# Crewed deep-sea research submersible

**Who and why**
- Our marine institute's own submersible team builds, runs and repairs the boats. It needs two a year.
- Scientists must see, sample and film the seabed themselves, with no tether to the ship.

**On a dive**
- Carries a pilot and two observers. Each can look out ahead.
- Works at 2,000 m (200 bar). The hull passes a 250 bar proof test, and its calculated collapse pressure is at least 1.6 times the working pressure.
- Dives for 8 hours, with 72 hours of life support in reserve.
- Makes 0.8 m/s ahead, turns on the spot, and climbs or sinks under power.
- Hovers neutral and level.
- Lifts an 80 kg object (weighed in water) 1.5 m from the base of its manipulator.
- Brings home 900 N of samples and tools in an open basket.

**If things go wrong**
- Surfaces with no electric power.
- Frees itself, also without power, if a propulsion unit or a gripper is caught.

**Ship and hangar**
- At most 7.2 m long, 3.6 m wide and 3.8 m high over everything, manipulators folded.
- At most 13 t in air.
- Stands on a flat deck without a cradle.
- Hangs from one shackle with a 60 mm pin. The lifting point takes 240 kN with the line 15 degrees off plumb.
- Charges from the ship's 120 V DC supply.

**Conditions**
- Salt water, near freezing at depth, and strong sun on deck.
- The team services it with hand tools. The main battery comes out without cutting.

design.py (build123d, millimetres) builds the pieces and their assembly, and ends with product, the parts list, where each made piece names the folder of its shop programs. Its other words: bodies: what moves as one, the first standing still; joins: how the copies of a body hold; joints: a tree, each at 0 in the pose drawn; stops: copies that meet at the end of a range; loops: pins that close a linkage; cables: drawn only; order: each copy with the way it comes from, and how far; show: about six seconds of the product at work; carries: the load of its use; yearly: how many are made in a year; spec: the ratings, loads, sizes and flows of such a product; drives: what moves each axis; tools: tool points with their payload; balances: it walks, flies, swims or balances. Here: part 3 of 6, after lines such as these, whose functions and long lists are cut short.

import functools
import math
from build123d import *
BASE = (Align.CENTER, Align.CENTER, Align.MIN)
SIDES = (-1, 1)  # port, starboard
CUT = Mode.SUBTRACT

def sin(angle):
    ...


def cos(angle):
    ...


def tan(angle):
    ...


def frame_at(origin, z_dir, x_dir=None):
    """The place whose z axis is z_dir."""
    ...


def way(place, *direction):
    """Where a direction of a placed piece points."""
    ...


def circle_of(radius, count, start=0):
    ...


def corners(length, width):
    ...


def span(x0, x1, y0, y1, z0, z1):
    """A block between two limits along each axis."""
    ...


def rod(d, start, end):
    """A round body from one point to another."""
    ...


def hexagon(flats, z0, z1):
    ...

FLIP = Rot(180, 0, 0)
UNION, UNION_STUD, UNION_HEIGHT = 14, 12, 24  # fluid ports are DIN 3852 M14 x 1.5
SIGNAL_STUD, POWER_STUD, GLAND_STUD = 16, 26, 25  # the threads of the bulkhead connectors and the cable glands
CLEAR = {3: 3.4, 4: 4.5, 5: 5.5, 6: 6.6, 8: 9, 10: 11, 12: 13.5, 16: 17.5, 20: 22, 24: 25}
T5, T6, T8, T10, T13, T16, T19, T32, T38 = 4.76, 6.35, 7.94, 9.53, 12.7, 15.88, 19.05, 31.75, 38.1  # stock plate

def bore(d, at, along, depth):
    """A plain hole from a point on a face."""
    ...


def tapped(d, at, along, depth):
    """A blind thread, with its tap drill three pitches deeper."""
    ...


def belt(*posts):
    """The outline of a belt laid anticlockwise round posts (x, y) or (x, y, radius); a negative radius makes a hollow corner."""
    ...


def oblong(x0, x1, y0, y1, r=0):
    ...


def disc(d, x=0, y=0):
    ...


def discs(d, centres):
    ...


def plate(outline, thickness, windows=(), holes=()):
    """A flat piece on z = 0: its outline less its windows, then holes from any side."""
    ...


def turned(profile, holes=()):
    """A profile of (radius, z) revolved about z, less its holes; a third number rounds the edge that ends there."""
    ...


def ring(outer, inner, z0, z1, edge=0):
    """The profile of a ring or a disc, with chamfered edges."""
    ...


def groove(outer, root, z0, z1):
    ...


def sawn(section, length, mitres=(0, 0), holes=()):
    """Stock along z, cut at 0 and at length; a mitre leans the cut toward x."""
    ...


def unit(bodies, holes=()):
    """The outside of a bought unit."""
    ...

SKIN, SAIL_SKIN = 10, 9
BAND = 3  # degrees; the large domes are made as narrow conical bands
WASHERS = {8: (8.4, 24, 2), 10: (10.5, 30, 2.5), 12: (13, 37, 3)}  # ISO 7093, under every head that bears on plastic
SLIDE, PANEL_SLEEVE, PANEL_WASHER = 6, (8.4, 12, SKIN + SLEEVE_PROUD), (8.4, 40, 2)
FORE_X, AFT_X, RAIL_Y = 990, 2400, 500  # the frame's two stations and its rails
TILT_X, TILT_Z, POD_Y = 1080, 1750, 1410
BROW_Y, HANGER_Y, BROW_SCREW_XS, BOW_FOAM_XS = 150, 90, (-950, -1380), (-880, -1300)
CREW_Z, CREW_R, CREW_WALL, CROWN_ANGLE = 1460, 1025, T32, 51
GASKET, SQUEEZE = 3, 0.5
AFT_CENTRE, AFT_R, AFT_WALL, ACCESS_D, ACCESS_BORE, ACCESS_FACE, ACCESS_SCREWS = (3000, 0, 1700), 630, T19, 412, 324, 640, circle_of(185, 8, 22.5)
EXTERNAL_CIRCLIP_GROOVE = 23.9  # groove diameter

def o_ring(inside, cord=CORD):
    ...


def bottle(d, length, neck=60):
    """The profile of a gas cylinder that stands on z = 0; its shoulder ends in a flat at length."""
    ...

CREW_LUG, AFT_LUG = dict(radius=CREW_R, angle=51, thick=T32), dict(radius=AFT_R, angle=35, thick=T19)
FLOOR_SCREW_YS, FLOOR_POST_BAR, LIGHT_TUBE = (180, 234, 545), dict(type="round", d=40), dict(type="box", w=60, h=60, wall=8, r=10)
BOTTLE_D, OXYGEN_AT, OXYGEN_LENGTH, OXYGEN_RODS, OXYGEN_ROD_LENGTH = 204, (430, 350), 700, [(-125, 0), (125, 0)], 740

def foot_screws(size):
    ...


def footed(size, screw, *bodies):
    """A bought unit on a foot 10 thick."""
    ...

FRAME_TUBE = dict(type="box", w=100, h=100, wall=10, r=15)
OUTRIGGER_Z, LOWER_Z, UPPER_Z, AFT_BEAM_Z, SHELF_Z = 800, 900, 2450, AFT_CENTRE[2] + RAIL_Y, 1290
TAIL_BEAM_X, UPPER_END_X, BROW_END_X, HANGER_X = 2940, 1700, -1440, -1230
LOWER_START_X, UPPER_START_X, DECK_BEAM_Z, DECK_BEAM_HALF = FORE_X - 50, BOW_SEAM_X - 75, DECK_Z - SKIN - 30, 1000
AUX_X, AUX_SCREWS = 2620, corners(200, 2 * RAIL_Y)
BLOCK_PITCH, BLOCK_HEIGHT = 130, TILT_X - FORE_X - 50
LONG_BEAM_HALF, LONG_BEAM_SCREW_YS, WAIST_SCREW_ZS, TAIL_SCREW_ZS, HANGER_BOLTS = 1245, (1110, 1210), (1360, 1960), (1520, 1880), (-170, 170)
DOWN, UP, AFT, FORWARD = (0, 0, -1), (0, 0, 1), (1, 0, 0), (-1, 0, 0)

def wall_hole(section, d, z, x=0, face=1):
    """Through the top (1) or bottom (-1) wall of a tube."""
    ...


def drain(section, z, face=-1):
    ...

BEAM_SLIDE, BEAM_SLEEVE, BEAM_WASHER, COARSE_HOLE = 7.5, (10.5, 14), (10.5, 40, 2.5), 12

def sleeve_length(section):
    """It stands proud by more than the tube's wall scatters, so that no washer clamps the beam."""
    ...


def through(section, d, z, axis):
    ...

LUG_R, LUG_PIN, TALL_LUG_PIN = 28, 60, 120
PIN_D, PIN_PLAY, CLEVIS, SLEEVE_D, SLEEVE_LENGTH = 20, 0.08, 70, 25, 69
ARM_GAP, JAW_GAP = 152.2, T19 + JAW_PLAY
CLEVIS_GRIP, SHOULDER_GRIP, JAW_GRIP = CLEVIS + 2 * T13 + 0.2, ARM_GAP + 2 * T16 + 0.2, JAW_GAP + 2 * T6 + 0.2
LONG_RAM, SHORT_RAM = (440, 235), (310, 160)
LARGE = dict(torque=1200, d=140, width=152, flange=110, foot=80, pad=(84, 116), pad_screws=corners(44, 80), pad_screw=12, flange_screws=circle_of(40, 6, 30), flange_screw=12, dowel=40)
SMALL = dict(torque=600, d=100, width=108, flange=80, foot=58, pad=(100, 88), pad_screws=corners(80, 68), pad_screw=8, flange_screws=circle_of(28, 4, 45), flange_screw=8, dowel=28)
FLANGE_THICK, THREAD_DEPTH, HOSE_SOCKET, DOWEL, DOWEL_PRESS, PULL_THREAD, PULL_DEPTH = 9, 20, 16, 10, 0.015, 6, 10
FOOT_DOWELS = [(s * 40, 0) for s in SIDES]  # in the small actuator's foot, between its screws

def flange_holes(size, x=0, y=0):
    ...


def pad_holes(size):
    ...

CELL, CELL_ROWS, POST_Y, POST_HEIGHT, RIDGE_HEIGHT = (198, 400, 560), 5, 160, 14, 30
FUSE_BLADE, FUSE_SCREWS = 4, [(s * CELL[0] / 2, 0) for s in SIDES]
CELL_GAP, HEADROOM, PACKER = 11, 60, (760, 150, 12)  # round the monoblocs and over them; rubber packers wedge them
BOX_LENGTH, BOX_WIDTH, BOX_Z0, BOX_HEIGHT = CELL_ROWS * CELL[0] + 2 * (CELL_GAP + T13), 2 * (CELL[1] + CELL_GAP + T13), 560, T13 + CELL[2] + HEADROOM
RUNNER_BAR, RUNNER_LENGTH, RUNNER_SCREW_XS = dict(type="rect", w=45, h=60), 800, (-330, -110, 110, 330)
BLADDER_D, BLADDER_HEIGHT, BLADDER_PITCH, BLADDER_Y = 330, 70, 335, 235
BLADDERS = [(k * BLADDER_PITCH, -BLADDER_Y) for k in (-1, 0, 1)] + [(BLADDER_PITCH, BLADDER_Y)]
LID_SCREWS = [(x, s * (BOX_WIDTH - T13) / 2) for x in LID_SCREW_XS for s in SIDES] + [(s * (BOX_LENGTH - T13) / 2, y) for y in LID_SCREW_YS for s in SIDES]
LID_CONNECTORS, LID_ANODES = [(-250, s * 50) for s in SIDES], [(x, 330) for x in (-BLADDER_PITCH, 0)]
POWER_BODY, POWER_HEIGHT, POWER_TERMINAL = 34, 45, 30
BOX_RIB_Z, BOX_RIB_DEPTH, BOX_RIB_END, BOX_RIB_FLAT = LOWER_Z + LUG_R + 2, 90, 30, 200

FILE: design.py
def make_box_rib():
    """Lies across the aft end, close over the lugs, and takes the force of the shift cylinder out to the sides"""
    half = [(BOX_RIB_DEPTH, BOX_RIB_FLAT / 2), (BOX_RIB_END, BOX_WIDTH / 2), (0, BOX_WIDTH / 2)]
    return plate(belt(*[(x, -y) for x, y in half[::-1]], *half), T13)


def runner_plate(thickness, hole):
    return plate(oblong(-RUNNER_LENGTH / 2, RUNNER_LENGTH / 2, -90, 30, 10), thickness, discs(hole, [(x, 0) for x in RUNNER_SCREW_XS]))


def make_runner_pad():
    return runner_plate(T19, 12)


def make_runner_liner():
    """Guides the box between the rails, with 2.5 of play a side."""
    return runner_plate(T5, CLEAR[12])


def make_packer():
    length, height, thickness = PACKER
    return plate(oblong(-length / 2, length / 2, -height, 0, 10), thickness)


def make_runner():
    return sawn(RUNNER_BAR, RUNNER_LENGTH, holes=[through(RUNNER_BAR, CLEAR[12], RUNNER_LENGTH / 2 + x, "x") for x in RUNNER_SCREW_XS])


def lid_sheet(margin, thickness, holes):
    return plate(oblong(-BOX_LENGTH / 2 - margin, BOX_LENGTH / 2 + margin, -BOX_WIDTH / 2 - margin, BOX_WIDTH / 2 + margin, margin), thickness, discs(CLEAR[6], LID_SCREWS) + holes)


def make_box_gasket():
    """A whole sheet, which also insulates the lid from the terminals."""
    return lid_sheet(5, GASKET, discs(POWER_STUD + 4, LID_CONNECTORS + BLADDERS))


def make_box_lid():
    return lid_sheet(8, T13, [*discs(POWER_STUD, LID_CONNECTORS), *discs(10, LID_ANODES), *discs(UNION, BLADDERS)])


def make_bladder():
    """Four of them keep the box's oil at sea pressure, and let off the gas of charging. They are filled with 18 of their 22 litres;
    200 bar and 22 K of cooling take 6.8, and each 1 % of gas in the cells 3.4 more."""
    return unit([rod(UNION, (0, 0, -UNION_STUD), (0, 0, 0)), rod(BLADDER_D, (0, 0, 0), (0, 0, BLADDER_HEIGHT))])


def make_main_fuse():
    """Takes the place of one link; its blades are screwed to the tops of two posts."""
    half = CELL[0] / 2 + 12
    return unit([span(-half, half, -12, 12, 0, FUSE_BLADE), span(-45, 45, -20, 20, -12, 14)], [bore(CLEAR[10], (x, y, 0), UP, FUSE_BLADE) for x, y in FUSE_SCREWS])


def make_monobloc():
    length, width, height = CELL
    posts = [rod(24, (0, s * POST_Y, height), (0, s * POST_Y, height + POST_HEIGHT)) for s in SIDES]
    return unit([span(-length / 2, length / 2, -width / 2, width / 2, 0, height), span(-20, 20, -100, 100, height, height + RIDGE_HEIGHT), *posts], [bore(10, (0, s * POST_Y, height), UP, POST_HEIGHT) for s in SIDES])


def make_cell_buffer():
    """Cemented under the gasket; through it the lid holds a monobloc down."""
    return unit([rod(36, (0, 0, 0), (0, 0, HEADROOM - RIDGE_HEIGHT + 1))])


def make_wet_connector():
    """A bulkhead connector for signals, with its plug on; its thread points to -z."""
    return unit([rod(SIGNAL_STUD, (0, 0, -UNION_STUD), (0, 0, 0)), rod(28, (0, 0, 0), (0, 0, 6)), rod(24, (0, 0, 6), (0, 0, UNION_HEIGHT))])


def power_connector(*terminal):
    return unit([rod(POWER_STUD, (0, 0, -UNION_STUD), (0, 0, 0)), rod(POWER_BODY + 4, (0, 0, 0), (0, 0, 8)), rod(POWER_BODY, (0, 0, 8), (0, 0, POWER_HEIGHT)), *terminal])


def make_power_connector():
    """One pole, with a terminal post inside."""
    return power_connector(rod(12, (0, 0, -POWER_TERMINAL - 12), (0, 0, 0)))


def make_motor_connector():
    return power_connector()

def make_auxiliary_battery():
    """Hangs by its flange, whose top is z = 0."""
    return unit([span(-140, 140, -RAIL_Y - 35, RAIL_Y + 35, -12, 0), span(-135, 135, -440, 440, -330, -12)], [bore(CLEAR[10], (x, y, 0), DOWN, 12) for x, y in AUX_SCREWS])


# ---------------------------------------------------------------- machinery shelf
SHELF_TOP = SHELF_Z + T13
MACHINERY = {  # foot, and where each stands
    "Ballast pump": ((200, 200), [(1650, 0)]),
    "Motor controller": ((170, 170), [(1420, 20)]),
    "Compensator": ((140, 140), [(1130, 200), (1130, 40)]),
    "Power unit": ((250, 250), [(1650, -330)]),
    "Arm power unit": ((250, 250), [(1650, 330)]),
    "Contactor box": ((290, 280), [(1360, 330)]),
    "Valve manifold": ((430, 170), [(1285, -400)]),
}
CAN_AT, CAN_D, CAN_BORE, CAN_SCREWS, CAN_DEPTH, CAN_FLANGE = [(1190, -205), (1400, -205)], 190, 138, circle_of(85, 4, 45), 45, 8
CAN_HEIGHT, CAN_UNION = CAN_DEPTH + UNION_STUD, (0, 40)
BOARD_SOCKETS = {"supply": (41, 20), "commands": (-41, 8), "coils": (38, 4)}  # pin 1 of each
BOARD_SIZE, BOARD_SCREWS, BOARD_STAND, CAN_CONNECTORS = (96, 80), corners(86, 70), 8, [(-35, 0), (35, 0)]
AIR_X, AIR_LENGTH, AIR_SINK, AIR_BOTTLES, AIR_RODS, AIR_SCREWS = 2040, 590, 8, [(x, y) for x in (-105, 105) for y in (-315, -105, 105, 315)], [(0, -210), (0, 210)], corners(460, 840)


def make_shelf():
    feet = [(u + x, v + y) for size, places in MACHINERY.values() for u, v in places for x, y in foot_screws(size)] + [(AIR_X + x, y) for x, y in AIR_SCREWS]
    cans = [(u + x, v + y) for u, v in CAN_AT for x, y in CAN_SCREWS]
    return plate(oblong(FORE_X + 52, AFT_X - 52, -RAIL_Y - 20, RAIL_Y + 20, 5), T13, [oblong(1270, 1500, 115, 180, 20), *discs(10, feet), *discs(8, cans)])


def make_power_unit():
    stack = [rod(220, (0, 0, 10), (0, 0, 330)), rod(236, (0, 0, 330), (0, 0, 350)), span(-70, 70, -70, 70, 350, 470)]
    return footed(MACHINERY["Power unit"][0], 10, *stack)


def make_arm_power_unit():
    return make_power_unit()


def make_ballast_pump():
    return footed(MACHINERY["Ballast pump"][0], 10, rod(170, (0, 0, 10), (0, 0, 240)), rod(110, (0, 0, 240), (0, 0, 400)))


def make_contactor_box():
    return footed(MACHINERY["Contactor box"][0], 10, span(-135, 135, -105, 105, 10, 280))


def make_motor_controller():
    return footed(MACHINERY["Motor controller"][0], 10, rod(150, (0, 0, 10), (0, 0, 380)))


def make_valve_manifold():
    coils = [rod(36, (x, y, 110), (x, y, 190)) for x in range(-154, 155, 44) for y in (-45, 45)]
    return footed(MACHINERY["Valve manifold"][0], 10, span(-180, 180, -75, 75, 10, 110), *coils)


def make_compensator():
    """Springs press its piston and diaphragm on the oil."""
    return footed(MACHINERY["Compensator"][0], 10, rod(120, (0, 0, 10), (0, 0, 250)), rod(134, (0, 0, 170), (0, 0, 186)))


CAN_COVER = [(CAN_BORE / 2, 0), (CAN_D / 2, 0), (CAN_D / 2, CAN_FLANGE), (CAN_BORE / 2 + 6, CAN_FLANGE), (CAN_BORE / 2 + 6, CAN_HEIGHT - 3), (CAN_BORE / 2 + 3, CAN_HEIGHT), (0, CAN_HEIGHT), (0, CAN_DEPTH), (CAN_BORE / 2, CAN_DEPTH)]


def make_can_base():
    return plate(disc(CAN_D), T13, discs(CLEAR[8], CAN_SCREWS), [tapped(3, (x, y, T13), DOWN, 7.5) for x, y in BOARD_SCREWS])


def make_can_gasket():
    return plate(disc(CAN_D), GASKET, [disc(CAN_BORE), *discs(CLEAR[8], CAN_SCREWS)])


def can_cover(stud):
    ports = [bore(UNION, (*CAN_UNION, CAN_DEPTH), UP, UNION_STUD), *[bore(stud, (x, y, CAN_DEPTH), UP, UNION_STUD) for x, y in CAN_CONNECTORS]]
    return turned(CAN_COVER, [bore(CLEAR[8], (x, y, CAN_FLANGE), DOWN, CAN_FLANGE) for x, y in CAN_SCREWS] + ports)


def make_can_cover():
    """The oil-filled can of a valve driver."""
    return can_cover(SIGNAL_STUD)


def make_charging_can():
    """Keeps the posts of the charging sockets in oil at sea pressure; it slides on over their leads."""
    return can_cover(GLAND_STUD)


def make_cable_gland():
    body = [rod(GLAND_STUD, (0, 0, -UNION_STUD), (0, 0, 0)), hexagon(30, 0, 8), rod(27, (0, 0, 8), (0, 0, 28))]
    return unit(body, [rod(12.2, (0, 0, -UNION_STUD), (0, 0, 28))])


def make_valve_driver():
    """Sixteen low-side outputs for 24 V solenoid valves."""
    return plate(oblong(-BOARD_SIZE[0] / 2, BOARD_SIZE[0] / 2, -BOARD_SIZE[1] / 2, BOARD_SIZE[1] / 2), 1.6, discs(3.2, BOARD_SCREWS))


def make_board_spacer():
    return turned(ring(6, 3.2, 0, BOARD_STAND))


def make_air_bottle():
    return turned(bottle(BOTTLE_D, AIR_LENGTH))


def make_bottle_tray():
    return plate(oblong(-250, 250, -440, 440, 15), T13, [*discs(BOTTLE_D - 30 + 2 * AIR_SINK + 0.1, AIR_BOTTLES), *discs(12, AIR_RODS), *discs(CLEAR[10], AIR_SCREWS)])


def make_bottle_clamp():
    return plate(oblong(-165, 165, -375, 375, 40), T10, [*discs(61, AIR_BOTTLES), *discs(CLEAR[12], AIR_RODS), *discs(8, foot_screws(BLOW_FOOT))])


def make_blow_valve():
    return footed(BLOW_FOOT, 8, span(-50, 50, -70, 70, 10, 65))


TIE_LENGTH, BLOW_FOOT = 630, (130, 190)


def make_tie_rod():
    return turned(ring(12, 0, -TIE_LENGTH, 0))


def make_long_tie_rod():
    return turned(ring(12, 0, -OXYGEN_ROD_LENGTH, 0))


# ---------------------------------------------------------------- thrusters
TILT_BAR, TILT_HALF, CRANK_R, CRANK_ANGLE, BLOCK_THICK, CROSS_BOLT_YS, CROSS_BOLT_HOLE = dict(type="round", d=60), 1060, 100, 45, 50, (1025, 1150), 12.2
CRANK_Y = RAIL_Y - 120  # the cylinder works close to a bearing, and stands close to a shelf beam
RELEASE_SOCKET, RELEASE_BODY, RELEASE_REACH = 70, 50, 135
DUCT_D, DUCT_BORE, DUCT_HALF, NOZZLE_LENGTH, SOCKET_D, SOCKET_LENGTH = 370, 300, 50, 270, 84, 115
MOTOR_D, MOTOR_BORE, MOTOR_Z0, MOTOR_Z1, SPIGOT, CAP_FLANGE, CAP_SCREWS = 174, 150, -110, 90, 20, 12, circle_of(81, 4, 45)
BEARING = (25, 52, 15)  # 6205
SEAL, HUB_Z, HUB_LENGTH, HUB_BORE, ROTOR_BORE, PROPELLER_D = (25, 40, 7), 152, 50, 20, 32, 290
CONNECTOR_Z, OIL_ANGLE, WINDING_D, OVERHANG, END_GAP, BOND_GAP, WAVE_WASHER = -75, -35, 138, 20, 10, 0.15, 2.4
MOTOR_PORTS = {"Motor connector": (POWER_STUD, 0, 40, 84), "Breakaway coupling": (UNION, OIL_ANGLE, 25, 85.5)}  # thread, bearing, and the diameter and radius of its spot face


def make_tilt_shaft():
    return sawn(TILT_BAR, 2 * TILT_HALF, holes=[rod(CROSS_BOLT_HOLE, (0, -30, TILT_HALF + s * CROSS_BOLT_YS[0]), (0, 30, TILT_HALF + s * CROSS_BOLT_YS[0])) for s in SIDES])


def make_crank():
    """About the shaft"""
    return plate(belt((0, 0, 48), (CRANK_R, 0, LUG_R)), T13, [disc(TILT_BAR["d"] + 0.2), disc(PIN_D, CRANK_R)])


def make_shaft_collar():
    return plate(disc(78), T10, [disc(TILT_BAR["d"] + 0.2)])


BLOCK_LENGTH, BLOCK_BAR, BLOCK_BORE = 170, dict(type="rect", w=2 * BLOCK_HEIGHT, h=BLOCK_THICK), TILT_BAR["d"] + 0.2


def make_bearing_block():
    """A plain bearing for the tilt shaft"""
    screws = [through(BLOCK_BAR, CLEAR[12], (BLOCK_LENGTH + s * BLOCK_PITCH) / 2, "x") for s in SIDES]
    return sawn(BLOCK_BAR, BLOCK_LENGTH, holes=[through(BLOCK_BAR, BLOCK_BORE, BLOCK_LENGTH / 2, "y"), *screws])


DUCT_RING = [(DUCT_D / 2 - 8, -DUCT_HALF), (DUCT_D / 2, 8 - DUCT_HALF, 8), (DUCT_D / 2, DUCT_HALF - 8), (DUCT_D / 2 - 8, DUCT_HALF), (DUCT_BORE / 2, DUCT_HALF), (DUCT_BORE / 2, 24 - DUCT_HALF), (DUCT_BORE / 2 + 24, -DUCT_HALF, 24)]
SOCKET_FLOOR = POD_Y - DUCT_D / 2 - TILT_HALF - RELEASE_REACH
SOCKET = [(0, 0), (SOCKET_D / 2, 0), (SOCKET_D / 2, SOCKET_LENGTH - 2), (SOCKET_D / 2 - 2, SOCKET_LENGTH), (31.1, SOCKET_LENGTH), (30.1, SOCKET_LENGTH - 1), (30.1, SOCKET_FLOOR), (0, SOCKET_FLOOR)]
MOTOR_HOUSING = ring(MOTOR_D, MOTOR_BORE, MOTOR_Z0, MOTOR_Z1, 0.5)
CAP_ROOT = [(BEARING[1] / 2, 0.5 - SPIGOT), (BEARING[1] / 2 + 0.5, -SPIGOT), (MOTOR_BORE / 2 - 1.05, -SPIGOT), (MOTOR_BORE / 2 - 0.05, 1 - SPIGOT), (MOTOR_BORE / 2 - 0.05, 0), (MOTOR_D / 2, 0), (MOTOR_D / 2, CAP_FLANGE)]
CAP_GROOVE, TAIL_CAP_LENGTH, NOSE_CAP_LENGTH, BEARING_END = (MOTOR_BORE, MOTOR_BORE - 5, -12, -8), HUB_Z - MOTOR_Z1 - 2, CAP_FLANGE + 61, BEARING[2] - SPIGOT
NOSE_CAP = [(21, BEARING_END + WAVE_WASHER), (BEARING[1] / 2, BEARING_END + WAVE_WASHER), *CAP_ROOT, (73, CAP_FLANGE), (73, CAP_FLANGE + 8), (20, NOSE_CAP_LENGTH, 53), (0, NOSE_CAP_LENGTH), (0, 0), (21, 0)]
TAIL_CAP = [(22, BEARING_END), (BEARING[1] / 2, BEARING_END), *CAP_ROOT, (73, CAP_FLANGE), (35, TAIL_CAP_LENGTH), (SEAL[1] / 2, TAIL_CAP_LENGTH), (SEAL[1] / 2, TAIL_CAP_LENGTH - SEAL[2]), (14, TAIL_CAP_LENGTH - SEAL[2]), (14, 0), (22, 0)]
ROTOR_Z0, ROTOR_Z1 = MOTOR_Z0 + SPIGOT, MOTOR_Z1 - SPIGOT
BEARING_SEAT, ROTOR_SEAT = BEARING[0] + 0.01, ROTOR_BORE + 0.04
ROTOR_GUIDE, ROTOR_LAND = ROTOR_BORE - 0.03, 20
ROTOR_LAND_Z = ROTOR_Z1 - 2 * END_GAP - ROTOR_LAND
RETAINER_D, RETAINER_BORE, RETAINER_SCREWS, BREAKAWAY_HEIGHT = 82, 46, circle_of(34, 4), 50
SHAFT_GROOVE = (BEARING[0], EXTERNAL_CIRCLIP_GROOVE, ROTOR_Z1 + BEARING[2], ROTOR_Z1 + BEARING[2] + 1.3)


def shaft_profile(stock=0):
    """The seats of the bearings, the seal and the rotor are turned with stock for grinding."""
    seat, middle, nose, start, end = BEARING_SEAT / 2 + stock, ROTOR_SEAT / 2 + stock, HUB_BORE / 2 - 0.02, ROTOR_Z0 - BEARING[2], HUB_Z + HUB_LENGTH
    lead = 0.5 + stock
    return [(0, start), (seat - lead, start), (seat, start + lead), (seat, ROTOR_Z0), (middle - lead, ROTOR_Z0), (middle, ROTOR_Z0 + lead), (middle, ROTOR_Z1), (seat, ROTOR_Z1),
            (seat, HUB_Z - lead), (seat - lead, HUB_Z), (nose, HUB_Z), (nose, end - 1), (nose - 1, end), (0, end)]


def make_duct_ring():
    return turned(DUCT_RING)


def make_nozzle():
    """Rolled from sheet, with one welded seam."""
    return turned(ring(DUCT_BORE + 2 * T5, DUCT_BORE, 0, NOZZLE_LENGTH))


def make_vane():
    return plate(oblong(MOTOR_D / 2, DUCT_BORE / 2 - 0.2, -8, DUCT_HALF - 4), T10)


def make_shaft_socket():
    """A cross bolt holds it on the spigot of the release."""
    z = POD_Y - DUCT_D / 2 - CROSS_BOLT_YS[1]
    return turned(SOCKET, [rod(CROSS_BOLT_HOLE, (0, -SOCKET_D, z), (0, SOCKET_D, z))])


def make_thruster_release():
    """From the end of the tilt shaft. The hand pump parts its splined halves, and a fouled thruster falls away, and with its 300 N in water pulls off its plug and its oil hose"""
    body = [rod(SOCKET_D, (0, 0, -RELEASE_SOCKET), (0, 0, RELEASE_BODY)), rod(TILT_BAR["d"], (0, 0, 0), (0, 0, RELEASE_REACH)), rod(12, (0, 0, RELEASE_BODY / 2), (SOCKET_D / 2 + 8, 0, RELEASE_BODY / 2))]
    return unit(body, [rod(BLOCK_BORE, (0, 0, -RELEASE_SOCKET), (0, 0, 0)), *[rod(CROSS_BOLT_HOLE, (0, -SOCKET_D, y - TILT_HALF), (0, SOCKET_D, y - TILT_HALF)) for y in CROSS_BOLT_YS]])


def make_motor_housing():
    screws = [tapped(5, (x, y, z), (0, 0, s), 12) for z, s in ((MOTOR_Z0, 1), (MOTOR_Z1, -1)) for x, y in CAP_SCREWS]
    ports = [Rot(0, 0, angle) * rod(d, (r, 0, CONNECTOR_Z), (MOTOR_D, 0, CONNECTOR_Z)) for stud, angle, spot_d, seat in MOTOR_PORTS.values() for d, r in ((stud, MOTOR_BORE / 2 - 2), (spot_d, seat))]
    return turned(MOTOR_HOUSING, screws + ports)


def motor_cap(profile, *holes):
    return turned(profile, [*holes, groove(*CAP_GROOVE), *[bore(CLEAR[5], (x, y, 0), UP, CAP_FLANGE) for x, y in CAP_SCREWS]])


def make_nose_cap():
    """Its bearing floats against a wave washer."""
    return motor_cap(NOSE_CAP, tapped(8, (0, 0, NOSE_CAP_LENGTH), DOWN, 12))


def make_nose_anode():
    return turned([(0, -9), (4, -9), (4, 0), (20, 0), (5, 15, 15), (0, 15)])


WAVE_WASHER_OD = 51.6  # outer diameter
WAVE_WASHER_ID = 43.5  # inner diameter
WAVE_WASHER_T = 0.6  # sheet thickness
WAVE_WASHER_HIGH = 2.4  # working height, as drawn


def wave_washer_helper(radius):
    turns = [math.radians(10 * i) for i in range(36)]
    wave = (WAVE_WASHER_HIGH - WAVE_WASHER_T) / 2
    return Edge.make_spline([(radius * math.cos(a), radius * math.sin(a), wave + wave * math.cos(3 * a)) for a in turns], periodic=True)


def make_wave_washer_washer():
    with BuildPart() as washer:
        sheet = Face.make_surface_from_curves(wave_washer_helper(WAVE_WASHER_ID / 2), wave_washer_helper(WAVE_WASHER_OD / 2))  # the waved underside
        extrude(sheet, amount=WAVE_WASHER_T, dir=(0, 0, 1))
    return washer.part


def make_tail_cap():
    """Its bearing takes the propeller's 700 N both ways: astern on the shoulders, ahead through the circlip and the retainer."""
    return motor_cap(TAIL_CAP, *[tapped(5, (x, y, -SPIGOT), UP, 17) for x, y in RETAINER_SCREWS])


def make_bearing_retainer():
    """Clamps the tail bearing's outer ring in its cap"""
    return plate(disc(RETAINER_D), T5, [disc(RETAINER_BORE), *discs(CLEAR[5], RETAINER_SCREWS)])


def make_breakaway_coupling():
    """Takes a motor's oil hose. It parts under the weight of a shed thruster, and both halves shut"""
    return unit([rod(UNION, (0, 0, -UNION_STUD), (0, 0, BREAKAWAY_HEIGHT)), rod(19, (0, 0, 0), (0, 0, 3)), hexagon(19, 3, 12), rod(22, (0, 0, 16), (0, 0, 38))])


def make_cap_seal():
    return o_ring(CAP_GROOVE[1])


def drive_pin_hole():
    return rod(8, (-40, -40, HUB_Z + HUB_LENGTH / 2), (40, 40, HUB_Z + HUB_LENGTH / 2))


def make_motor_shaft():
    """The rotor slides on over a ground guide, and is pressed only on the land at its aft end"""
    return turned(shaft_profile(), [groove(*SHAFT_GROOVE), groove(ROTOR_SEAT, ROTOR_GUIDE, ROTOR_Z0, ROTOR_LAND_Z), drive_pin_hole()])


def make_stator():
    """Its windings stand out at both ends of the core, and clear the caps. The bond takes up what welding has done to the bore."""
    z0, z1 = ROTOR_Z0 + END_GAP, ROTOR_Z1 - END_GAP
    return unit([turned(ring(WINDING_D, 101, z0, z1, 2)), turned(ring(MOTOR_BORE - 2 * BOND_GAP, 110, z0 + OVERHANG, z1 - OVERHANG))])


def make_rotor():
    return turned(ring(100, ROTOR_BORE, ROTOR_Z0 + 2 * END_GAP, ROTOR_Z1 - 2 * END_GAP, 1))


def make_bearing_outer():
    return turned(ring(BEARING[1], 34, 0, BEARING[2]))


def make_bearing_inner():
    return turned(ring(33.6, BEARING[0], 0, BEARING[2]))


def make_shaft_seal():
    shaft, seat = SEAL[0] / 2, SEAL[1] / 2
    return turned([(shaft, 0), (shaft + 2, 0), (shaft + 2, 5), (seat - 2, 5), (seat - 2, 0), (seat, 0), (seat, SEAL[2]), (shaft, SEAL[2])])


def make_dowel(d, length):
    """ISO 2338."""
    return turned(ring(d, 0, 0, length))


def make_pull_dowel(length):
    """ISO 8733: a screw in its outer end draws it, so that an actuator can leave its fork"""
    return turned(ring(DOWEL + DOWEL_PRESS, 0, 0, length, 0.5), [tapped(PULL_THREAD, (0, 0, length), DOWN, PULL_DEPTH)])


def make_propeller():
    """Four blades of 260 pitch; the tips are cut straight, clear of the nozzle."""
    middle, blades = HUB_Z + HUB_LENGTH / 2, []
    for turn in range(0, 360, 90):
        sections = []
        for r, chord, thick in ((28, 44, 9), (80, 80, 6), (125, 104, 4), (PROPELLER_D / 2 - 6, 76, 3)):
            pitch = math.degrees(math.atan2(260, 2 * math.pi * r))
            sections.append(Rot(0, 0, turn) * Pos(r, 0, middle) * Rot(pitch, 0, 0) * Wire.make_polygon([(0, -chord / 2, 0), (0, 0, -thick / 2), (0, chord / 2, 0), (0, 0, thick / 2)]))
        blades.append(Solid.make_loft(sections, True))
    return unit([rod(66, (0, 0, HUB_Z), (0, 0, HUB_Z + HUB_LENGTH)), *blades], [rod(HUB_BORE, (0, 0, HUB_Z), (0, 0, HUB_Z + HUB_LENGTH)), drive_pin_hole()])


# ---------------------------------------------------------------- bow frame, weights and basket
BOW_SPLAY, BOW_Z, BOW_R0, BOW_R1, ARM_R, BOW_CROSS_X = 34.5, 330, 330, 1220, 1310, -900
PEDESTALS, ARM_PAD_THICK = {-1: 67, 1: 387}, T32
GUSSET_BOLT_RS, RELEASE_R, GUSSET_R1 = (390, 475, 560), 790, 600
BOW_CROSS_HALF = -BOW_CROSS_X * tan(BOW_SPLAY) - 50 / cos(BOW_SPLAY)
WEIGHT_BAR, MAIN_WEIGHT_BAR = dict(type="rect", w=150, h=260), dict(type="rect", w=120, h=250)
WEIGHT_LENGTH, MAIN_WEIGHT_LENGTH, WEIGHT_OUT = 333, 770, 195  # 102 kg and 181 kg
PACK_Y, PACK_SCREWS = -230, [(0, -115), (0, 115)]


def make_gusset():
    """In the upright plane of a bow beam: x from the sphere's axis, y from its centre."""
    radius, foot = math.sqrt((CREW_R / cos(BAND / 2)) ** 2 - 50 ** 2), BOW_Z - 45 - CREW_Z
    outline = belt((BOW_R0 + 20, foot), (GUSSET_R1, foot), (GUSSET_R1, -700), (BOW_R0 + 20, -700))
    return plate(outline, T19, [disc(2 * radius), *discs(CLEAR[20], [(r, BOW_Z - CREW_Z) for r in GUSSET_BOLT_RS])])


def make_bow_beam():
    return sawn(FRAME_TUBE, BOW_R1 - BOW_R0, holes=[through(FRAME_TUBE, CLEAR[20], r - BOW_R0, "x") for r in GUSSET_BOLT_RS])


def make_bow_cross_beam():
    threads = [wall_hole(FRAME_TUBE, 10, BOW_CROSS_HALF + PACK_Y + y) for _, y in PACK_SCREWS] + [wall_hole(FRAME_TUBE, 10, BOW_CROSS_HALF + PACK_Y, face=-1)]
    return sawn(FRAME_TUBE, 2 * BOW_CROSS_HALF, (-BOW_SPLAY, BOW_SPLAY), [*threads, drain(FRAME_TUBE, BOW_CROSS_HALF)])


def pedestal(height):
    return sawn(FRAME_TUBE, height, holes=[drain(FRAME_TUBE, 25)])


def make_port_pedestal():
    return pedestal(PEDESTALS[-1])


def make_starboard_pedestal():
    return pedestal(PEDESTALS[1])


def make_arm_pad():
    """About an arm's azimuth axis."""
    back = BOW_R1 - 100 - ARM_R - 12
    return plate(belt((back, -62), (0, 0, 62), (back, 62)), ARM_PAD_THICK, flange_holes(LARGE))


def make_weight_arm():
    """Lies across a bow beam; a weight hangs clear beside the beam on its upright stud, and falls freely."""
    return sawn(FRAME_TUBE, WEIGHT_OUT + 100, holes=[through(FRAME_TUBE, CLEAR[20], WEIGHT_OUT + 50, "x")])


def make_forward_weight():
    return sawn(WEIGHT_BAR, WEIGHT_LENGTH, holes=[tapped(20, (-WEIGHT_BAR["w"] / 2, 0, WEIGHT_LENGTH / 2), AFT, 40)])


def make_main_weight():
    return sawn(MAIN_WEIGHT_BAR, MAIN_WEIGHT_LENGTH, holes=[tapped(20, (0, MAIN_WEIGHT_BAR["h"] / 2, MAIN_WEIGHT_LENGTH / 2), (0, -1, 0), 40)])


def make_release():
    """A piston parts its stud and the weight drops"""
    return unit([rod(20, (0, 0, -135), (0, 0, 0)), rod(60, (0, 0, 0), (0, 0, 90))])


def make_valve_pack():
    """Servo valves, locking valves and the controller of the main arm, in oil."""
    return unit([span(-45, 45, -135, 135, 0, 10), span(-60, 60, -95, 95, 10, 230)], [bore(CLEAR[10], (x, y, 0), UP, 10) for x, y in PACK_SCREWS])


def make_altimeter():
    """Hangs by its stud under the bow frame and sounds along +z"""
    return turned([(0, -10), (5, -10), (5, 0), (28, 0), (28, 85), (35, 85), (35, 110), (0, 110)])


BASKET_HINGE = (BOW_CROSS_X - 50 - LUG_PIN, 0, BOW_Z)
BEARER_Y, KNEE, BASKET_SLOPE, BEARER_REACH, BASKET_TUBE_X = 430, 350, 17, 1110, 290
BASKET_LENGTH, BASKET_WIDTH, BASKET_HEIGHT, MESH, MESH_PITCH = 790, 1000, 320, 34, 56
BRACE_FOOT, BRACE_HEAD, BRACE_WIDTH = 190, 230, 60  # along the bearer, and up the back of the basket
BASKET_TUBE, BASKET_ANODE = dict(type="box", w=80, h=80, wall=8, r=12), 220


def slope(run, rise):
    """A point of a bearer beyond its knee."""
    return KNEE + run * cos(BASKET_SLOPE) - rise * sin(BASKET_SLOPE), run * sin(BASKET_SLOPE) + rise * cos(BASKET_SLOPE)


def make_bearer():
    """About the hinge, x forward."""
    return plate(belt((0, 0, 40), (KNEE, 0, 40), slope(BEARER_REACH, -30), slope(BEARER_REACH, 40), (KNEE - 40 * tan(BASKET_SLOPE / 2), 40)), T19, [disc(SLEEVE_D)])


def make_basket_brace():
    """From the top of a bearer to the back of the basket."""
    back = BEARER_REACH - BASKET_LENGTH
    return plate(belt((BRACE_FOOT, 40), (BRACE_FOOT + 1.5 * BRACE_WIDTH, 40), slope(back, BRACE_HEAD - BRACE_WIDTH), slope(back, BRACE_HEAD)), T10)


def make_basket_tube():
    return sawn(BASKET_TUBE, 2 * BEARER_Y - T19, holes=[drain(BASKET_TUBE, 100), wall_hole(BASKET_TUBE, 10, BASKET_ANODE)])


def mesh_plate(length, width, margin):
    columns, rows = (int((v - 2 * margin + MESH_PITCH - MESH) // MESH_PITCH) for v in (length, width))
    openings = [place * Wire.make_rect(MESH, MESH) for place in GridLocations(MESH_PITCH, MESH_PITCH, columns, rows)]
    with BuildPart() as piece:
        extrude(Face(Wire.make_rect(length, width), openings), amount=T5, dir=UP)
    return piece.part


def make_basket_floor():
    return mesh_plate(BASKET_LENGTH, BASKET_WIDTH, 90)


def make_basket_side():
    return mesh_plate(BASKET_LENGTH, BASKET_HEIGHT, 25)


def make_basket_end():
    return mesh_plate(BASKET_WIDTH - 2 * T5, BASKET_HEIGHT, 25)


# ---------------------------------------------------------------- arms
SHOULDER_OUT, SHOULDER_UP, ANCHOR_R, ANCHOR_DIP, BOSS_D = 120, 200, 130, 55, 45
ANCHOR = (SHOULDER_OUT + ANCHOR_R * cos(ANCHOR_DIP), SHOULDER_UP - ANCHOR_R * sin(ANCHOR_DIP))
ARM_BAR, SERVICE_BAR = 207, 140  # the two hydraulic systems
TILT_PUSH_BAR = 90  # under the tilt cylinder's piston, so that it pushes as hard as it pulls
ROLL_TORQUE = 170  # N m at the main arm's pressure, as for the rotary actuators
MAIN_ARM = dict(length=850, ram_at=560, ram=LONG_RAM, bar=ARM_BAR, torque=2400, hose_loop=150)  # torque: the least that the cylinder gives over the shoulder's range; hose_loop: how far the elbow's hose bows out behind the turret
SECOND_ARM = dict(length=650, ram_at=400, ram=SHORT_RAM, bar=SERVICE_BAR, torque=2700, hose_loop=0)
WEB_UP, WEB_START, WRIST_OUT, WRIST_DOWN, WRIST_GAP, YOKE_REACH = 36, 110, 200, 436, SMALL["width"] + 0.2, 132
ROLL_LENGTH, CLAW_RELEASE, PALM_SCREWS, CROSSHEAD_BACK, CROSSHEAD_NOSE, PISTON_THREAD = 108, 24, corners(44, 54), 17, 25, 20
JAW_PIVOT, JAW_KNUCKLE, CROSSHEAD_Z, JAW_TIP, GRIP_STROKE = (20, 80), (52, 105), 40, 180, 18  # from the face of the palm
SHOULDER_BOSS = ring(BOSS_D, SLEEVE_D, 0, ARM_GAP - 0.6, 0.5)
BREAK_LENGTH, BREAK_HEAD, BREAK_KEY, BREAK_NECK = 50, (13, 8), 6, (8, 5.5, -28, -25)
BREAK_SCREW = [(0, -BREAK_LENGTH), (3.1, -BREAK_LENGTH), (4, 0.9 - BREAK_LENGTH), (4, 0), (BREAK_HEAD[0] / 2, 0), (BREAK_HEAD[0] / 2, BREAK_HEAD[1] - 0.5), (BREAK_HEAD[0] / 2 - 0.5, BREAK_HEAD[1]), (0, BREAK_HEAD[1])]
COUPLING_PAD, COUPLING_SIZE, COUPLING_SCREWS, COUPLING_PLUG = (50, 0, 65), (50, 44), [(0, s * 16) for s in SIDES], (45, 0, 30)  # the pad's middle on the wrist motor


def make_turret_plate():
    return plate(oblong(-60, 60, -62, 62, 6), T13, pad_holes(LARGE))


def make_turret_cheek():
    root, middle = LARGE["foot"] + T13, LARGE["width"] / 2
    outline = belt((root, middle - 55), (*ANCHOR, LUG_R), (SHOULDER_OUT + 6, SHOULDER_UP, 42), (root, middle + 62))
    return plate(outline, T13, [disc(BOSS_D + 0.2, SHOULDER_OUT, SHOULDER_UP), disc(PIN_D, *ANCHOR)])


def make_shoulder_boss():
    return turned(SHOULDER_BOSS)


def upper_arm_plate(length, ram_at, **_):
    """The pin of the cylinder goes in through the largest hole."""
    lightening = [(x, 17 * (-1) ** k) for k, x in enumerate(range(80, length - 80, 40)) if abs(x - ram_at) > 40 or (x != ram_at and k % 2 == 0)]
    return plate(belt((0, 0, 52), (250, -8, 62), (length, 0, 62), (250, 8, 62)), T16, [disc(PIN_D), disc(38, ram_at, WEB_UP - LUG_PIN), *discs(26, lightening), *flange_holes(LARGE, length)])


def upper_arm_web(ram_at, **_):
    return plate(oblong(WEB_START, ram_at + 34, -ARM_GAP / 2, ARM_GAP / 2), T16, discs(70, [(x, 0) for x in range(WEB_START + 70, ram_at - 70, 110)]))


def make_main_arm_plate():
    return upper_arm_plate(**MAIN_ARM)


def make_main_arm_web():
    return upper_arm_web(**MAIN_ARM)


def make_second_arm_plate():
    return upper_arm_plate(**SECOND_ARM)


def make_second_arm_web():
    return upper_arm_web(**SECOND_ARM)


def make_forearm_root():
    return plate(oblong(-160, 60, -70, 70, 6), T13, [*pad_holes(LARGE), disc(60, -105)])


def make_forearm_plate():
    """About the elbow: x is the way of the actuator's foot."""
    root = LARGE["foot"] + T13
    outline = belt((root, -150), (WRIST_OUT, -WRIST_DOWN, 50), (WRIST_OUT - 30, 2, 50), (root, 52))
    return plate(outline, T10, [belt((160, -30, 28), (185, -300, 20)), *flange_holes(SMALL, WRIST_OUT, -WRIST_DOWN)])


def make_yoke_plate():
    """Its two dowels carry the twist of the wrist in shear, 4.7 kN each at 370 N m; the screws only hold it down."""
    return plate(oblong(-72, 72, -46, 46, 5), T10, pad_holes(SMALL) + discs(DOWEL, FOOT_DOWELS))


def make_yoke_cheek():
    root = SMALL["foot"] + T10
    return plate(belt((root, -42), (YOKE_REACH, 0, 42), (root, 42)), T10, flange_holes(SMALL, YOKE_REACH))


def make_claw_release():
    """A flat jack behind the wrist motor. The hand pump lifts it until the four necked screws part, at 55 to 76 kN or 170 bar over the sea at most, and sheds a caught claw"""
    nipple = rod(12, (0, 44, CLAW_RELEASE / 2), (0, 52, CLAW_RELEASE / 2))
    return unit([span(-50, 50, -44, 44, 0, CLAW_RELEASE), nipple], [bore(CLEAR[8], (x, y, 0), UP, CLAW_RELEASE) for x, y in SMALL["pad_screws"]])


def make_break_screw():
    """M8, with the head of ISO 4762. Its neck bears 14 kN at least, three times what the wrist's peak torque puts on it"""
    top = BREAK_HEAD[1]
    return turned(BREAK_SCREW, [groove(*BREAK_NECK), hexagon(BREAK_KEY, top / 2, top), bore(BREAK_KEY - 0.1, (0, 0, top), DOWN, top / 2 + 1)])


def coupling_place():
    """On the wrist motor's side; its x points back along the arm."""
    return frame_at(COUPLING_PAD, AFT, DOWN)


def coupling_foot(z0, z1):
    length, width = COUPLING_SIZE
    return span(-length / 2, length / 2, -width / 2, width / 2, z0, z1)


def make_claw_coupling():
    """The claw's hoses end in its plug, which pulls out as the claw leaves; every way shuts on both sides"""
    x, _, z = COUPLING_PLUG
    body = [coupling_foot(0, 10), span(-25, 25, -11, 11, 10, z + 12), rod(20, (25, 0, z), COUPLING_PLUG)]
    return unit(body, [bore(CLEAR[5], (u, v, 0), UP, 10) for u, v in COUPLING_SCREWS])


def make_wrist_motor():
    """An orbital motor whose hollow shaft is the jaw cylinder; z runs along the tool, and its ports are in the pad on its side."""
    body = [span(-50, 50, -44, 44, 0, 10), rod(86, (0, 0, 10), (0, 0, ROLL_LENGTH - 12.2)), coupling_place() * coupling_foot(-15, 0)]
    screws = [bore(CLEAR[8], (x, y, 0), UP, 10) for x, y in SMALL["pad_screws"]] + [coupling_place() * bore(5, (x, y, 0), DOWN, 12) for x, y in COUPLING_SCREWS]
    return unit(body, [rod(76.1, (0, 0, 30), (0, 0, ROLL_LENGTH)), *screws])


def make_wrist_shaft():
    """Its face is z = 0."""
    outline = [(0, 30 - ROLL_LENGTH), (38, 30 - ROLL_LENGTH), (38, -12), (43, -12), (43, 0), (8.05, 0), (8.05, -30), (22.5, -30), (22.5, -50 - GRIP_STROKE), (0, -50 - GRIP_STROKE)]
    return turned(outline, [bore(8, (x, y, 0), DOWN, 11.5) for x, y in PALM_SCREWS])


def make_jaw_piston():
    """Keyed inside the shaft, so that the crosshead can be spun on to it together with the palm."""
    shoulder = T10 + CROSSHEAD_Z - CROSSHEAD_BACK
    return turned([(0, -50), (22.45, -50), (22.45, -30), (8, -30), (8, shoulder), (6, shoulder), (6, shoulder + PISTON_THREAD), (0, shoulder + PISTON_THREAD)])


def make_palm():
    return plate(disc(90), T10, [disc(17), *discs(CLEAR[8], PALM_SCREWS)])


def make_palm_cheek():
    x, z = JAW_PIVOT
    return plate(belt((-33, 0), (33, 0), (x, z, 13), (-x, z, 13)), T6, discs(10, [(-x, z), (x, z)]))


def make_crosshead():
    x = JAW_KNUCKLE[0]
    outline = belt((-x, 0, 12), (-12, 5 - CROSSHEAD_BACK, 5), (12, 5 - CROSSHEAD_BACK, 5), (x, 0, 12), (12, CROSSHEAD_NOSE - 5, 5), (-12, CROSSHEAD_NOSE - 5, 5))
    return plate(outline, T19, discs(10, [(-x, 0), (x, 0)]), [tapped(12, (0, -CROSSHEAD_BACK, T19 / 2), (0, 1, 0), PISTON_THREAD + 3)])


def make_jaw_link():
    ends = [(0, 0), (0, JAW_KNUCKLE[1] - CROSSHEAD_Z)]
    return plate(belt(*[(*p, 11) for p in ends]), T6, discs(10, ends))


def make_jaw():
    """Shut, with its toothed face on x = 0."""
    teeth = [(0.2 + 3 * (k % 2), JAW_TIP - 7 * k) for k in range(7)]
    return plate(belt((*JAW_PIVOT, 13), (*JAW_KNUCKLE, 13), (14, JAW_TIP), *teeth, (12, 118)), T19, discs(10, [JAW_PIVOT, JAW_KNUCKLE]))


# ---------------------------------------------------------------- light bar and cameras
BAR_X, BAR_Z, BAR_Y0, BAR_Y1, RAIL_RISE = -1660, 1540, -480, 1060, 125
BAR_RAIL = dict(type="tube", d=48.3, wall=4)
LAMP_YS, HEAD_AT, HEAD_PAD_REACH, HEAD_DROP = (-400, -40, 320), [(BAR_X - 140, 880), (-1340, -230)], 170, 100
JUNCTION_X, JUNCTION_FOOT = -1480, (150, 2 * HANGER_Y + 30)
BRACKET_HEIGHT, SONAR_SCREWS = 200, corners(70, 70)
VIDEO_AT, STILL_AT, CAMERA_SCREWS = -125, 105, corners(50, 50)


HANGER_HEAD, BAR_ANODE_Y, LAMP_BAR, LAMP_REACH, LAMP_DIP = 400, 560, dict(type="rect", w=40, h=40), 60, 55


def make_hanger():
    length = DECK_BEAM_Z - 30 - BAR_Z - 30
    return sawn(LIGHT_TUBE, length, holes=[drain(LIGHT_TUBE, z) for z in (25, length - 25)])


def make_hanger_head():
    """Lies along a brow beam, with its two bolts far apart"""
    return sawn(LIGHT_TUBE, HANGER_HEAD, holes=[through(LIGHT_TUBE, CLEAR[10], HANGER_HEAD / 2 + x, "x") for x in HANGER_BOLTS])


def make_lamp_block():
    """Aims a lamp down at the basket and at the seabed within the arms' reach."""
    return sawn(LAMP_BAR, LAMP_REACH, (0, -LAMP_DIP), [tapped(8, (0, 0, LAMP_REACH), (-sin(LAMP_DIP), 0, -cos(LAMP_DIP)), 12)])


def make_bar_arm():
    return sawn(LIGHT_TUBE, HANGER_X - BAR_X, holes=[wall_hole(LIGHT_TUBE, 8, JUNCTION_X + x - BAR_X - 30) for x, _ in foot_screws(JUNCTION_FOOT)[::2]])


def make_head_post():
    return sawn(LIGHT_TUBE, HEAD_DROP, holes=[drain(LIGHT_TUBE, 25)])


def make_bow_junction():
    """Shares out oil, power and signals to the gear on the bow"""
    return footed(JUNCTION_FOOT, 8, span(-70, 70, -75, 75, 10, 110))


def make_light_bar():
    return sawn(LIGHT_TUBE, BAR_Y1 - BAR_Y0, holes=[bore(10, (-30, 0, BAR_ANODE_Y - BAR_Y0), AFT, LIGHT_TUBE["wall"]), drain(LIGHT_TUBE, (BAR_Y1 - BAR_Y0) / 2)])

def make_bar_rail():
    return sawn(BAR_RAIL, BAR_Y1 - BAR_Y0, holes=[bore(6, (0, -BAR_RAIL["d"] / 2, 100), (0, 1, 0), BAR_RAIL["wall"] + 1)])


def make_bar_end():
    """About the bar's axis."""
    return plate(belt((-40, -40), (40, -40), (0, RAIL_RISE, 36)), T10)


def make_bar_bracket():
    """The starboard end of the bar, x forward; it carries the sonar's shelf."""
    return plate(belt((-40, -40), (60, -40), (230, BRACKET_HEIGHT - 60), (230, BRACKET_HEIGHT), (20, BRACKET_HEIGHT), (-40, RAIL_RISE + 20)), T10, [belt((60, 40, 14), (150, 145, 14), (70, 145, 14))])


def make_sonar_shelf():
    return plate(oblong(-70, 230, -55, 55, 10), T10, [*discs(8, SONAR_SCREWS), disc(8, 190, 0)])


def make_head_pad():
    """About a camera's pan axis; it reaches along x to its tube."""
    return plate(belt((0, 0, 46), (HEAD_PAD_REACH, -46), (HEAD_PAD_REACH, 46)), T13, flange_holes(SMALL))


def make_camera_plate():
    screws = [(at + x, y) for at in (VIDEO_AT, STILL_AT) for x, y in CAMERA_SCREWS]
    return plate(belt((VIDEO_AT, 0, 62), (STILL_AT, 0, 50)), T10, pad_holes(SMALL) + discs(CLEAR[8], screws))


def camera(d, length):
    """Looks along +z through a recessed port."""
    bands = [rod(d + 10, (0, 0, z), (0, 0, z + 22)) for z in (0.3 * length, length - 22)]
    return unit([rod(d, (0, 0, 0), (0, 0, length)), *bands], [rod(d - 30, (0, 0, length - 12), (0, 0, length)), *[bore(8, (x, y, 0), UP, 16) for x, y in CAMERA_SCREWS]])


def make_video_camera():
    return camera(150, 400)


def make_still_camera():
    return camera(100, 290)


def make_lamp():
    """On a stud that points to -z; it shines along +z."""
    return turned([(0, -9), (4, -9), (4, 0), (16, 0), (16, 25), (34, 25), (34, 85), (55, 125), (55, 145), (47, 145), (47, 138), (0, 138)])


def make_head_lamp():
    """On a stud that points to -z; it shines along +x."""
    return unit([rod(8, (0, 0, -9), (0, 0, 0)), rod(30, (0, 0, 0), (0, 0, 30)), rod(84, (-70, 0, 55), (70, 0, 55)), rod(56, (70, 0, 55), (190, 0, 55))])


def make_sonar():
    return footed((100, 100), 8, rod(80, (0, 0, 10), (0, 0, 70)), rod(84, (0, 0, 70), (0, 0, 170)))


# ---------------------------------------------------------------- standard fasteners, stainless A4-80
# Every screw that has no lock nut is set in thread-locking compound, and every connector and union in thread sealant.
HEADS = {3: (5.5, 2.5), 4: (7, 3), 5: (8.5, 4), 6: (10, 5), 8: (13, 6), 10: (16, 8), 12: (18, 10), 16: (24, 14), 20: (30, 17)}
NUTS = {"ISO7040 M8": (8, 13, 9.2), "ISO7040 M10": (10, 16, 11.4), "ISO7040 M12": (12, 18, 14.4), "ISO7040 M16": (16, 24, 19.6), "ISO4032 M20": (20, 30, 18), "ISO4032 M24": (24, 36, 21.5)}


def make_screw(d, length):
    """ISO 4762."""
    head, key = HEADS[d]
    with BuildPart() as piece:
        Cylinder(head / 2, d, align=BASE)
        Cylinder(d / 2, length, align=(Align.CENTER, Align.CENTER, Align.MAX))
        with BuildSketch(Plane.XY.offset(d)):
            RegularPolygon(key / 2, 6, major_radius=False)
        extrude(amount=-d / 2, mode=CUT)
    return piece.part


def make_button_screw(length):
    """ISO 7380, M8."""
    with BuildPart() as piece:
        add(turned([(0, -length), (4, -length), (4, 0), (7, 0), (7, 1), (5.8, 3), (3.6, 4.4), (0, 4.4)]))
        with BuildSketch(Plane.XY.offset(4.4)):
            RegularPolygon(2.5, 6, major_radius=False)
        extrude(amount=-2.8, mode=CUT)
    return piece.part


def make_washer(d):
    hole, outside, thickness = WASHERS[d]
    return turned(ring(outside, hole, 0, thickness))


def make_nut(standard):
    d, flats, height = NUTS[standard]
    with BuildPart() as piece:
        with BuildSketch():
            RegularPolygon(flats / 2, 6, major_radius=False)
            Circle(d / 2, mode=CUT)
        extrude(amount=height)
    return piece.part


# ================================================================ the boat, piece by piece in the order of assembly
PLACES, BODIES = {}, {"frame": []}
JOINS, JOINTS, LOOPS, STOPS, DRIVES, TOOLS = [], [], [], [], [], []
HOME, ACROSS = Pos(0, 0, 0), (0, 1, 0)
PITCH_AXIS = Rot(90, 0, 0)  # from a link's place to that of a pin or actuator across it
SIDE_NAME = {-1: "Port", 1: "Starboard"}


def xyz(vector):
    return [round(v, 3) + 0 for v in Vector(vector)]


def up(distance):
    return 0, 0, distance


def aft(distance):
    return distance, 0, 0


def out(side, distance):
    return 0, side * distance, 0


class Bench:
    """The steps that build one group. A piece's moves lead from its place outward."""

    def __init__(self, name, body="frame"):
        self.name, self.body, self.steps = name, body, []

    def step(self, labels, moves):
        """A first move that is a dict is a turn."""
        turn = {"turn": moves[0]} if moves and isinstance(moves[0], dict) else {}
        self.steps.append({"put": labels, **turn, **({"path": [xyz(m) for m in moves[len(turn):]]} if moves else {})})

    def copy(self, name, place, body=None, **joins):
        PLACES.setdefault(name, []).append(place)
        label = f"{name}-{len(PLACES[name])}"
        BODIES.setdefault(body or self.body, []).append(label)
        for kind, others in joins.items():
            JOINS.extend([label, other, kind] for other in ([others] if isinstance(others, str) else others))
        return label

    def put(self, name, place, *moves, **joins):
        label = self.copy(name, place, **joins)
        self.step([label], moves)
        return label

    def put_all(self, name, places, *moves, **joins):
        labels = [self.copy(name, place, **joins) for place in places]
        self.step(labels, moves)
        return labels

    def take(self, group, *moves):
        self.steps.append({"group": group.name, "steps": group.steps})
        self.step(["@" + group.name], moves)

    def screws(self, size, place, points, *then, body=None):
        """Screws whose heads bear on the xy plane of place."""
        return self.put_all(f"Screw {size}", [place * Pos(x, y, 0) for x, y in points], way(place, 0, 0, int(size.split("x")[1]) + 10), *then, body=body)

    def skin_screws(self, length, places, *then):
        for place in places:
            self.put("Washer M8", place, way(place, 0, 0, 10), *then)
            self.put(f"Button screw M8x{length}", place * Pos(0, 0, WASHERS[8][2]), way(place, 0, 0, length + 10), *then)

    def sliding_screws(self, length, places):
        for place in places:
            seat = place * Pos(0, 0, PANEL_SLEEVE[2] - SKIN)
            self.put("Panel sleeve", place * Pos(0, 0, -SKIN), way(place, 0, 0, 20))
            self.put("Panel washer", seat, way(place, 0, 0, 10))
            self.put(f"Button screw M8x{length}", seat * Pos(0, 0, PANEL_WASHER[2]), way(place, 0, 0, length + 10))

    def beam_screws(self, section, place, points):
        """Down through the wide holes of a beam whose underside is the xy plane of place."""
        length = sleeve_length(section)
        for name, z in ((f"Beam sleeve {length}", 0), ("Beam washer", length)):
            self.put_all(name, [place * Pos(x, y, z) for x, y in points], up(400))
        self.screws("M10x30", place * Pos(0, 0, length + BEAM_WASHER[2]), points, up(400))

    def bolts(self, size, place, points, grip, *then):
        self.screws(size, place, points, *then)
        self.put_all(f"Nut {size.split('x')[0]}", [place * Pos(x, y, -grip) * FLIP for x, y in points], way(place, 0, 0, -40), *then)

    def pin(self, name, nut, place, gap, cheek, grip, body=None):
        """A pin along the z axis of place, through two cheeks, with its nut."""
        head = place * Pos(0, 0, gap / 2 + cheek + 0.1)
        label = self.put(name, head, way(place, 0, 0, grip + 40), body=body)
        self.put(nut, head * Pos(0, 0, -grip) * FLIP, way(place, 0, 0, -40), body=body)
        return label

    def clevis_pin(self, place, body=None):
        return self.pin("Clevis pin", "Lock nut M16", place, CLEVIS, T13, CLEVIS_GRIP, body)

    def clevis(self, name, pin, root, to, moves=None):
        """Two lugs about the pin at that place; root is the way to the face that they are welded to."""
        place = frame_at(pin.position, way(pin, 0, 0, 1), way(pin, 0, 0, 1).cross(Vector(root)))
        return self.put_all(name, [place * Pos(0, 0, z) for z in (CLEVIS / 2, -CLEVIS / 2 - T13)], *(moves or [Vector(root) * -200]), weld=to)


def joint(name, kind, on, moves, place, limits=None, **more):
    """A joint about or along the z axis of place."""
    JOINTS.append({"name": name, "type": kind, "on": on, "moves": moves, "at": xyz(place.position), "axis": [round(v, 6) + 0 for v in way(place, 0, 0, 1)], **({"range": [round(v, 2) for v in limits]} if limits else {}), **more})


def loop(first, second, place):
    LOOPS.append({"between": [first, second], "at": xyz(place.position), "axis": [round(v, 6) + 0 for v in way(place, 0, 0, 1)]})


def drive(name, by, rated, peak, speed, brake=True):
    """Closed valves are the brake of every hydraulic axis."""
    DRIVES.append({"joint": name, "by": list(by), "rated": rated, "peak": peak, "speed": speed, "brake": brake})


def across(x, y, z):
    """The place of a pin that lies across the boat."""
    return frame_at((x, y, z), ACROSS, AFT)


RAMS = {}


def ram(bench, name, size, fixed, foot, moved, eye, *moves):
    """A cylinder from the pin at foot, on the body fixed, to the pin at eye, on the body moved."""
    kind, run, axis = "Long" if size is LONG_RAM else "Short", eye.position - foot.position, way(foot, 0, 0, 1)
    barrel = RAMS[name] = frame_at(foot.position, run, axis.cross(run))
    labels = [bench.copy(f"{kind} cylinder barrel", barrel, f"{name} barrel"), bench.copy(f"{kind} cylinder rod", barrel * Pos(0, 0, run.length), f"{name} rod")]
    bench.step(labels, moves)
    bench.clevis_pin(foot, fixed)
    bench.clevis_pin(eye, moved)
    limits = (size[0] - run.length, sum(size) - run.length)
    joint(f"{name} barrel", "hinge", fixed, f"{name} barrel", foot)
    joint(f"{name} stroke", "slide", f"{name} barrel", f"{name} rod", barrel, limits)
    STOPS.extend({"joint": f"{name} stroke", "at": round(end, 2), "between": labels} for end in limits)
    loop(f"{name} rod", moved, eye)
    return labels


# ---------------------------------------------------------------- the welded frame; MIG fillets
# On every weldment, sawn ends and cut edges that no program breaks are dressed to 0.5 by hand together with the welds, before it is painted.
SHIFT_PIN, TILT_PIN = across(TAIL_BEAM_X - 50 - LUG_PIN, 0, LOWER_Z), across(TILT_X + CRANK_R * cos(CRANK_ANGLE), CRANK_Y, SHELF_TOP + LUG_PIN)


def mount(centre, lateral, reach, side, thick, **_):
    """The places of a cleat, and of the plane that its lug lies on; the cleat lies toward side."""
    normal = Vector(lateral).cross(Vector(reach))
    place = frame_at(centre, normal, lateral)
    return (place, place * Pos(0, 0, -thick)) if normal.dot(Vector(side)) > 0 else (place * Pos(0, 0, -thick), place)


CREW_MOUNTS = [mount((0, 0, CREW_Z), out(s, 1), reach, side, **CREW_LUG) for reach, side in ((UP, AFT), (AFT, UP)) for s in SIDES]
AFT_MOUNTS = [mount(AFT_CENTRE, out(s, 1), FORWARD, UP, **AFT_LUG) for s in SIDES] + [mount(AFT_CENTRE, UP, FORWARD, ACROSS, **AFT_LUG)]


def lug_place(plane, radius, angle, **_):
    return plane * Rot(0, 0, angle) * Pos(radius, 0, 0)
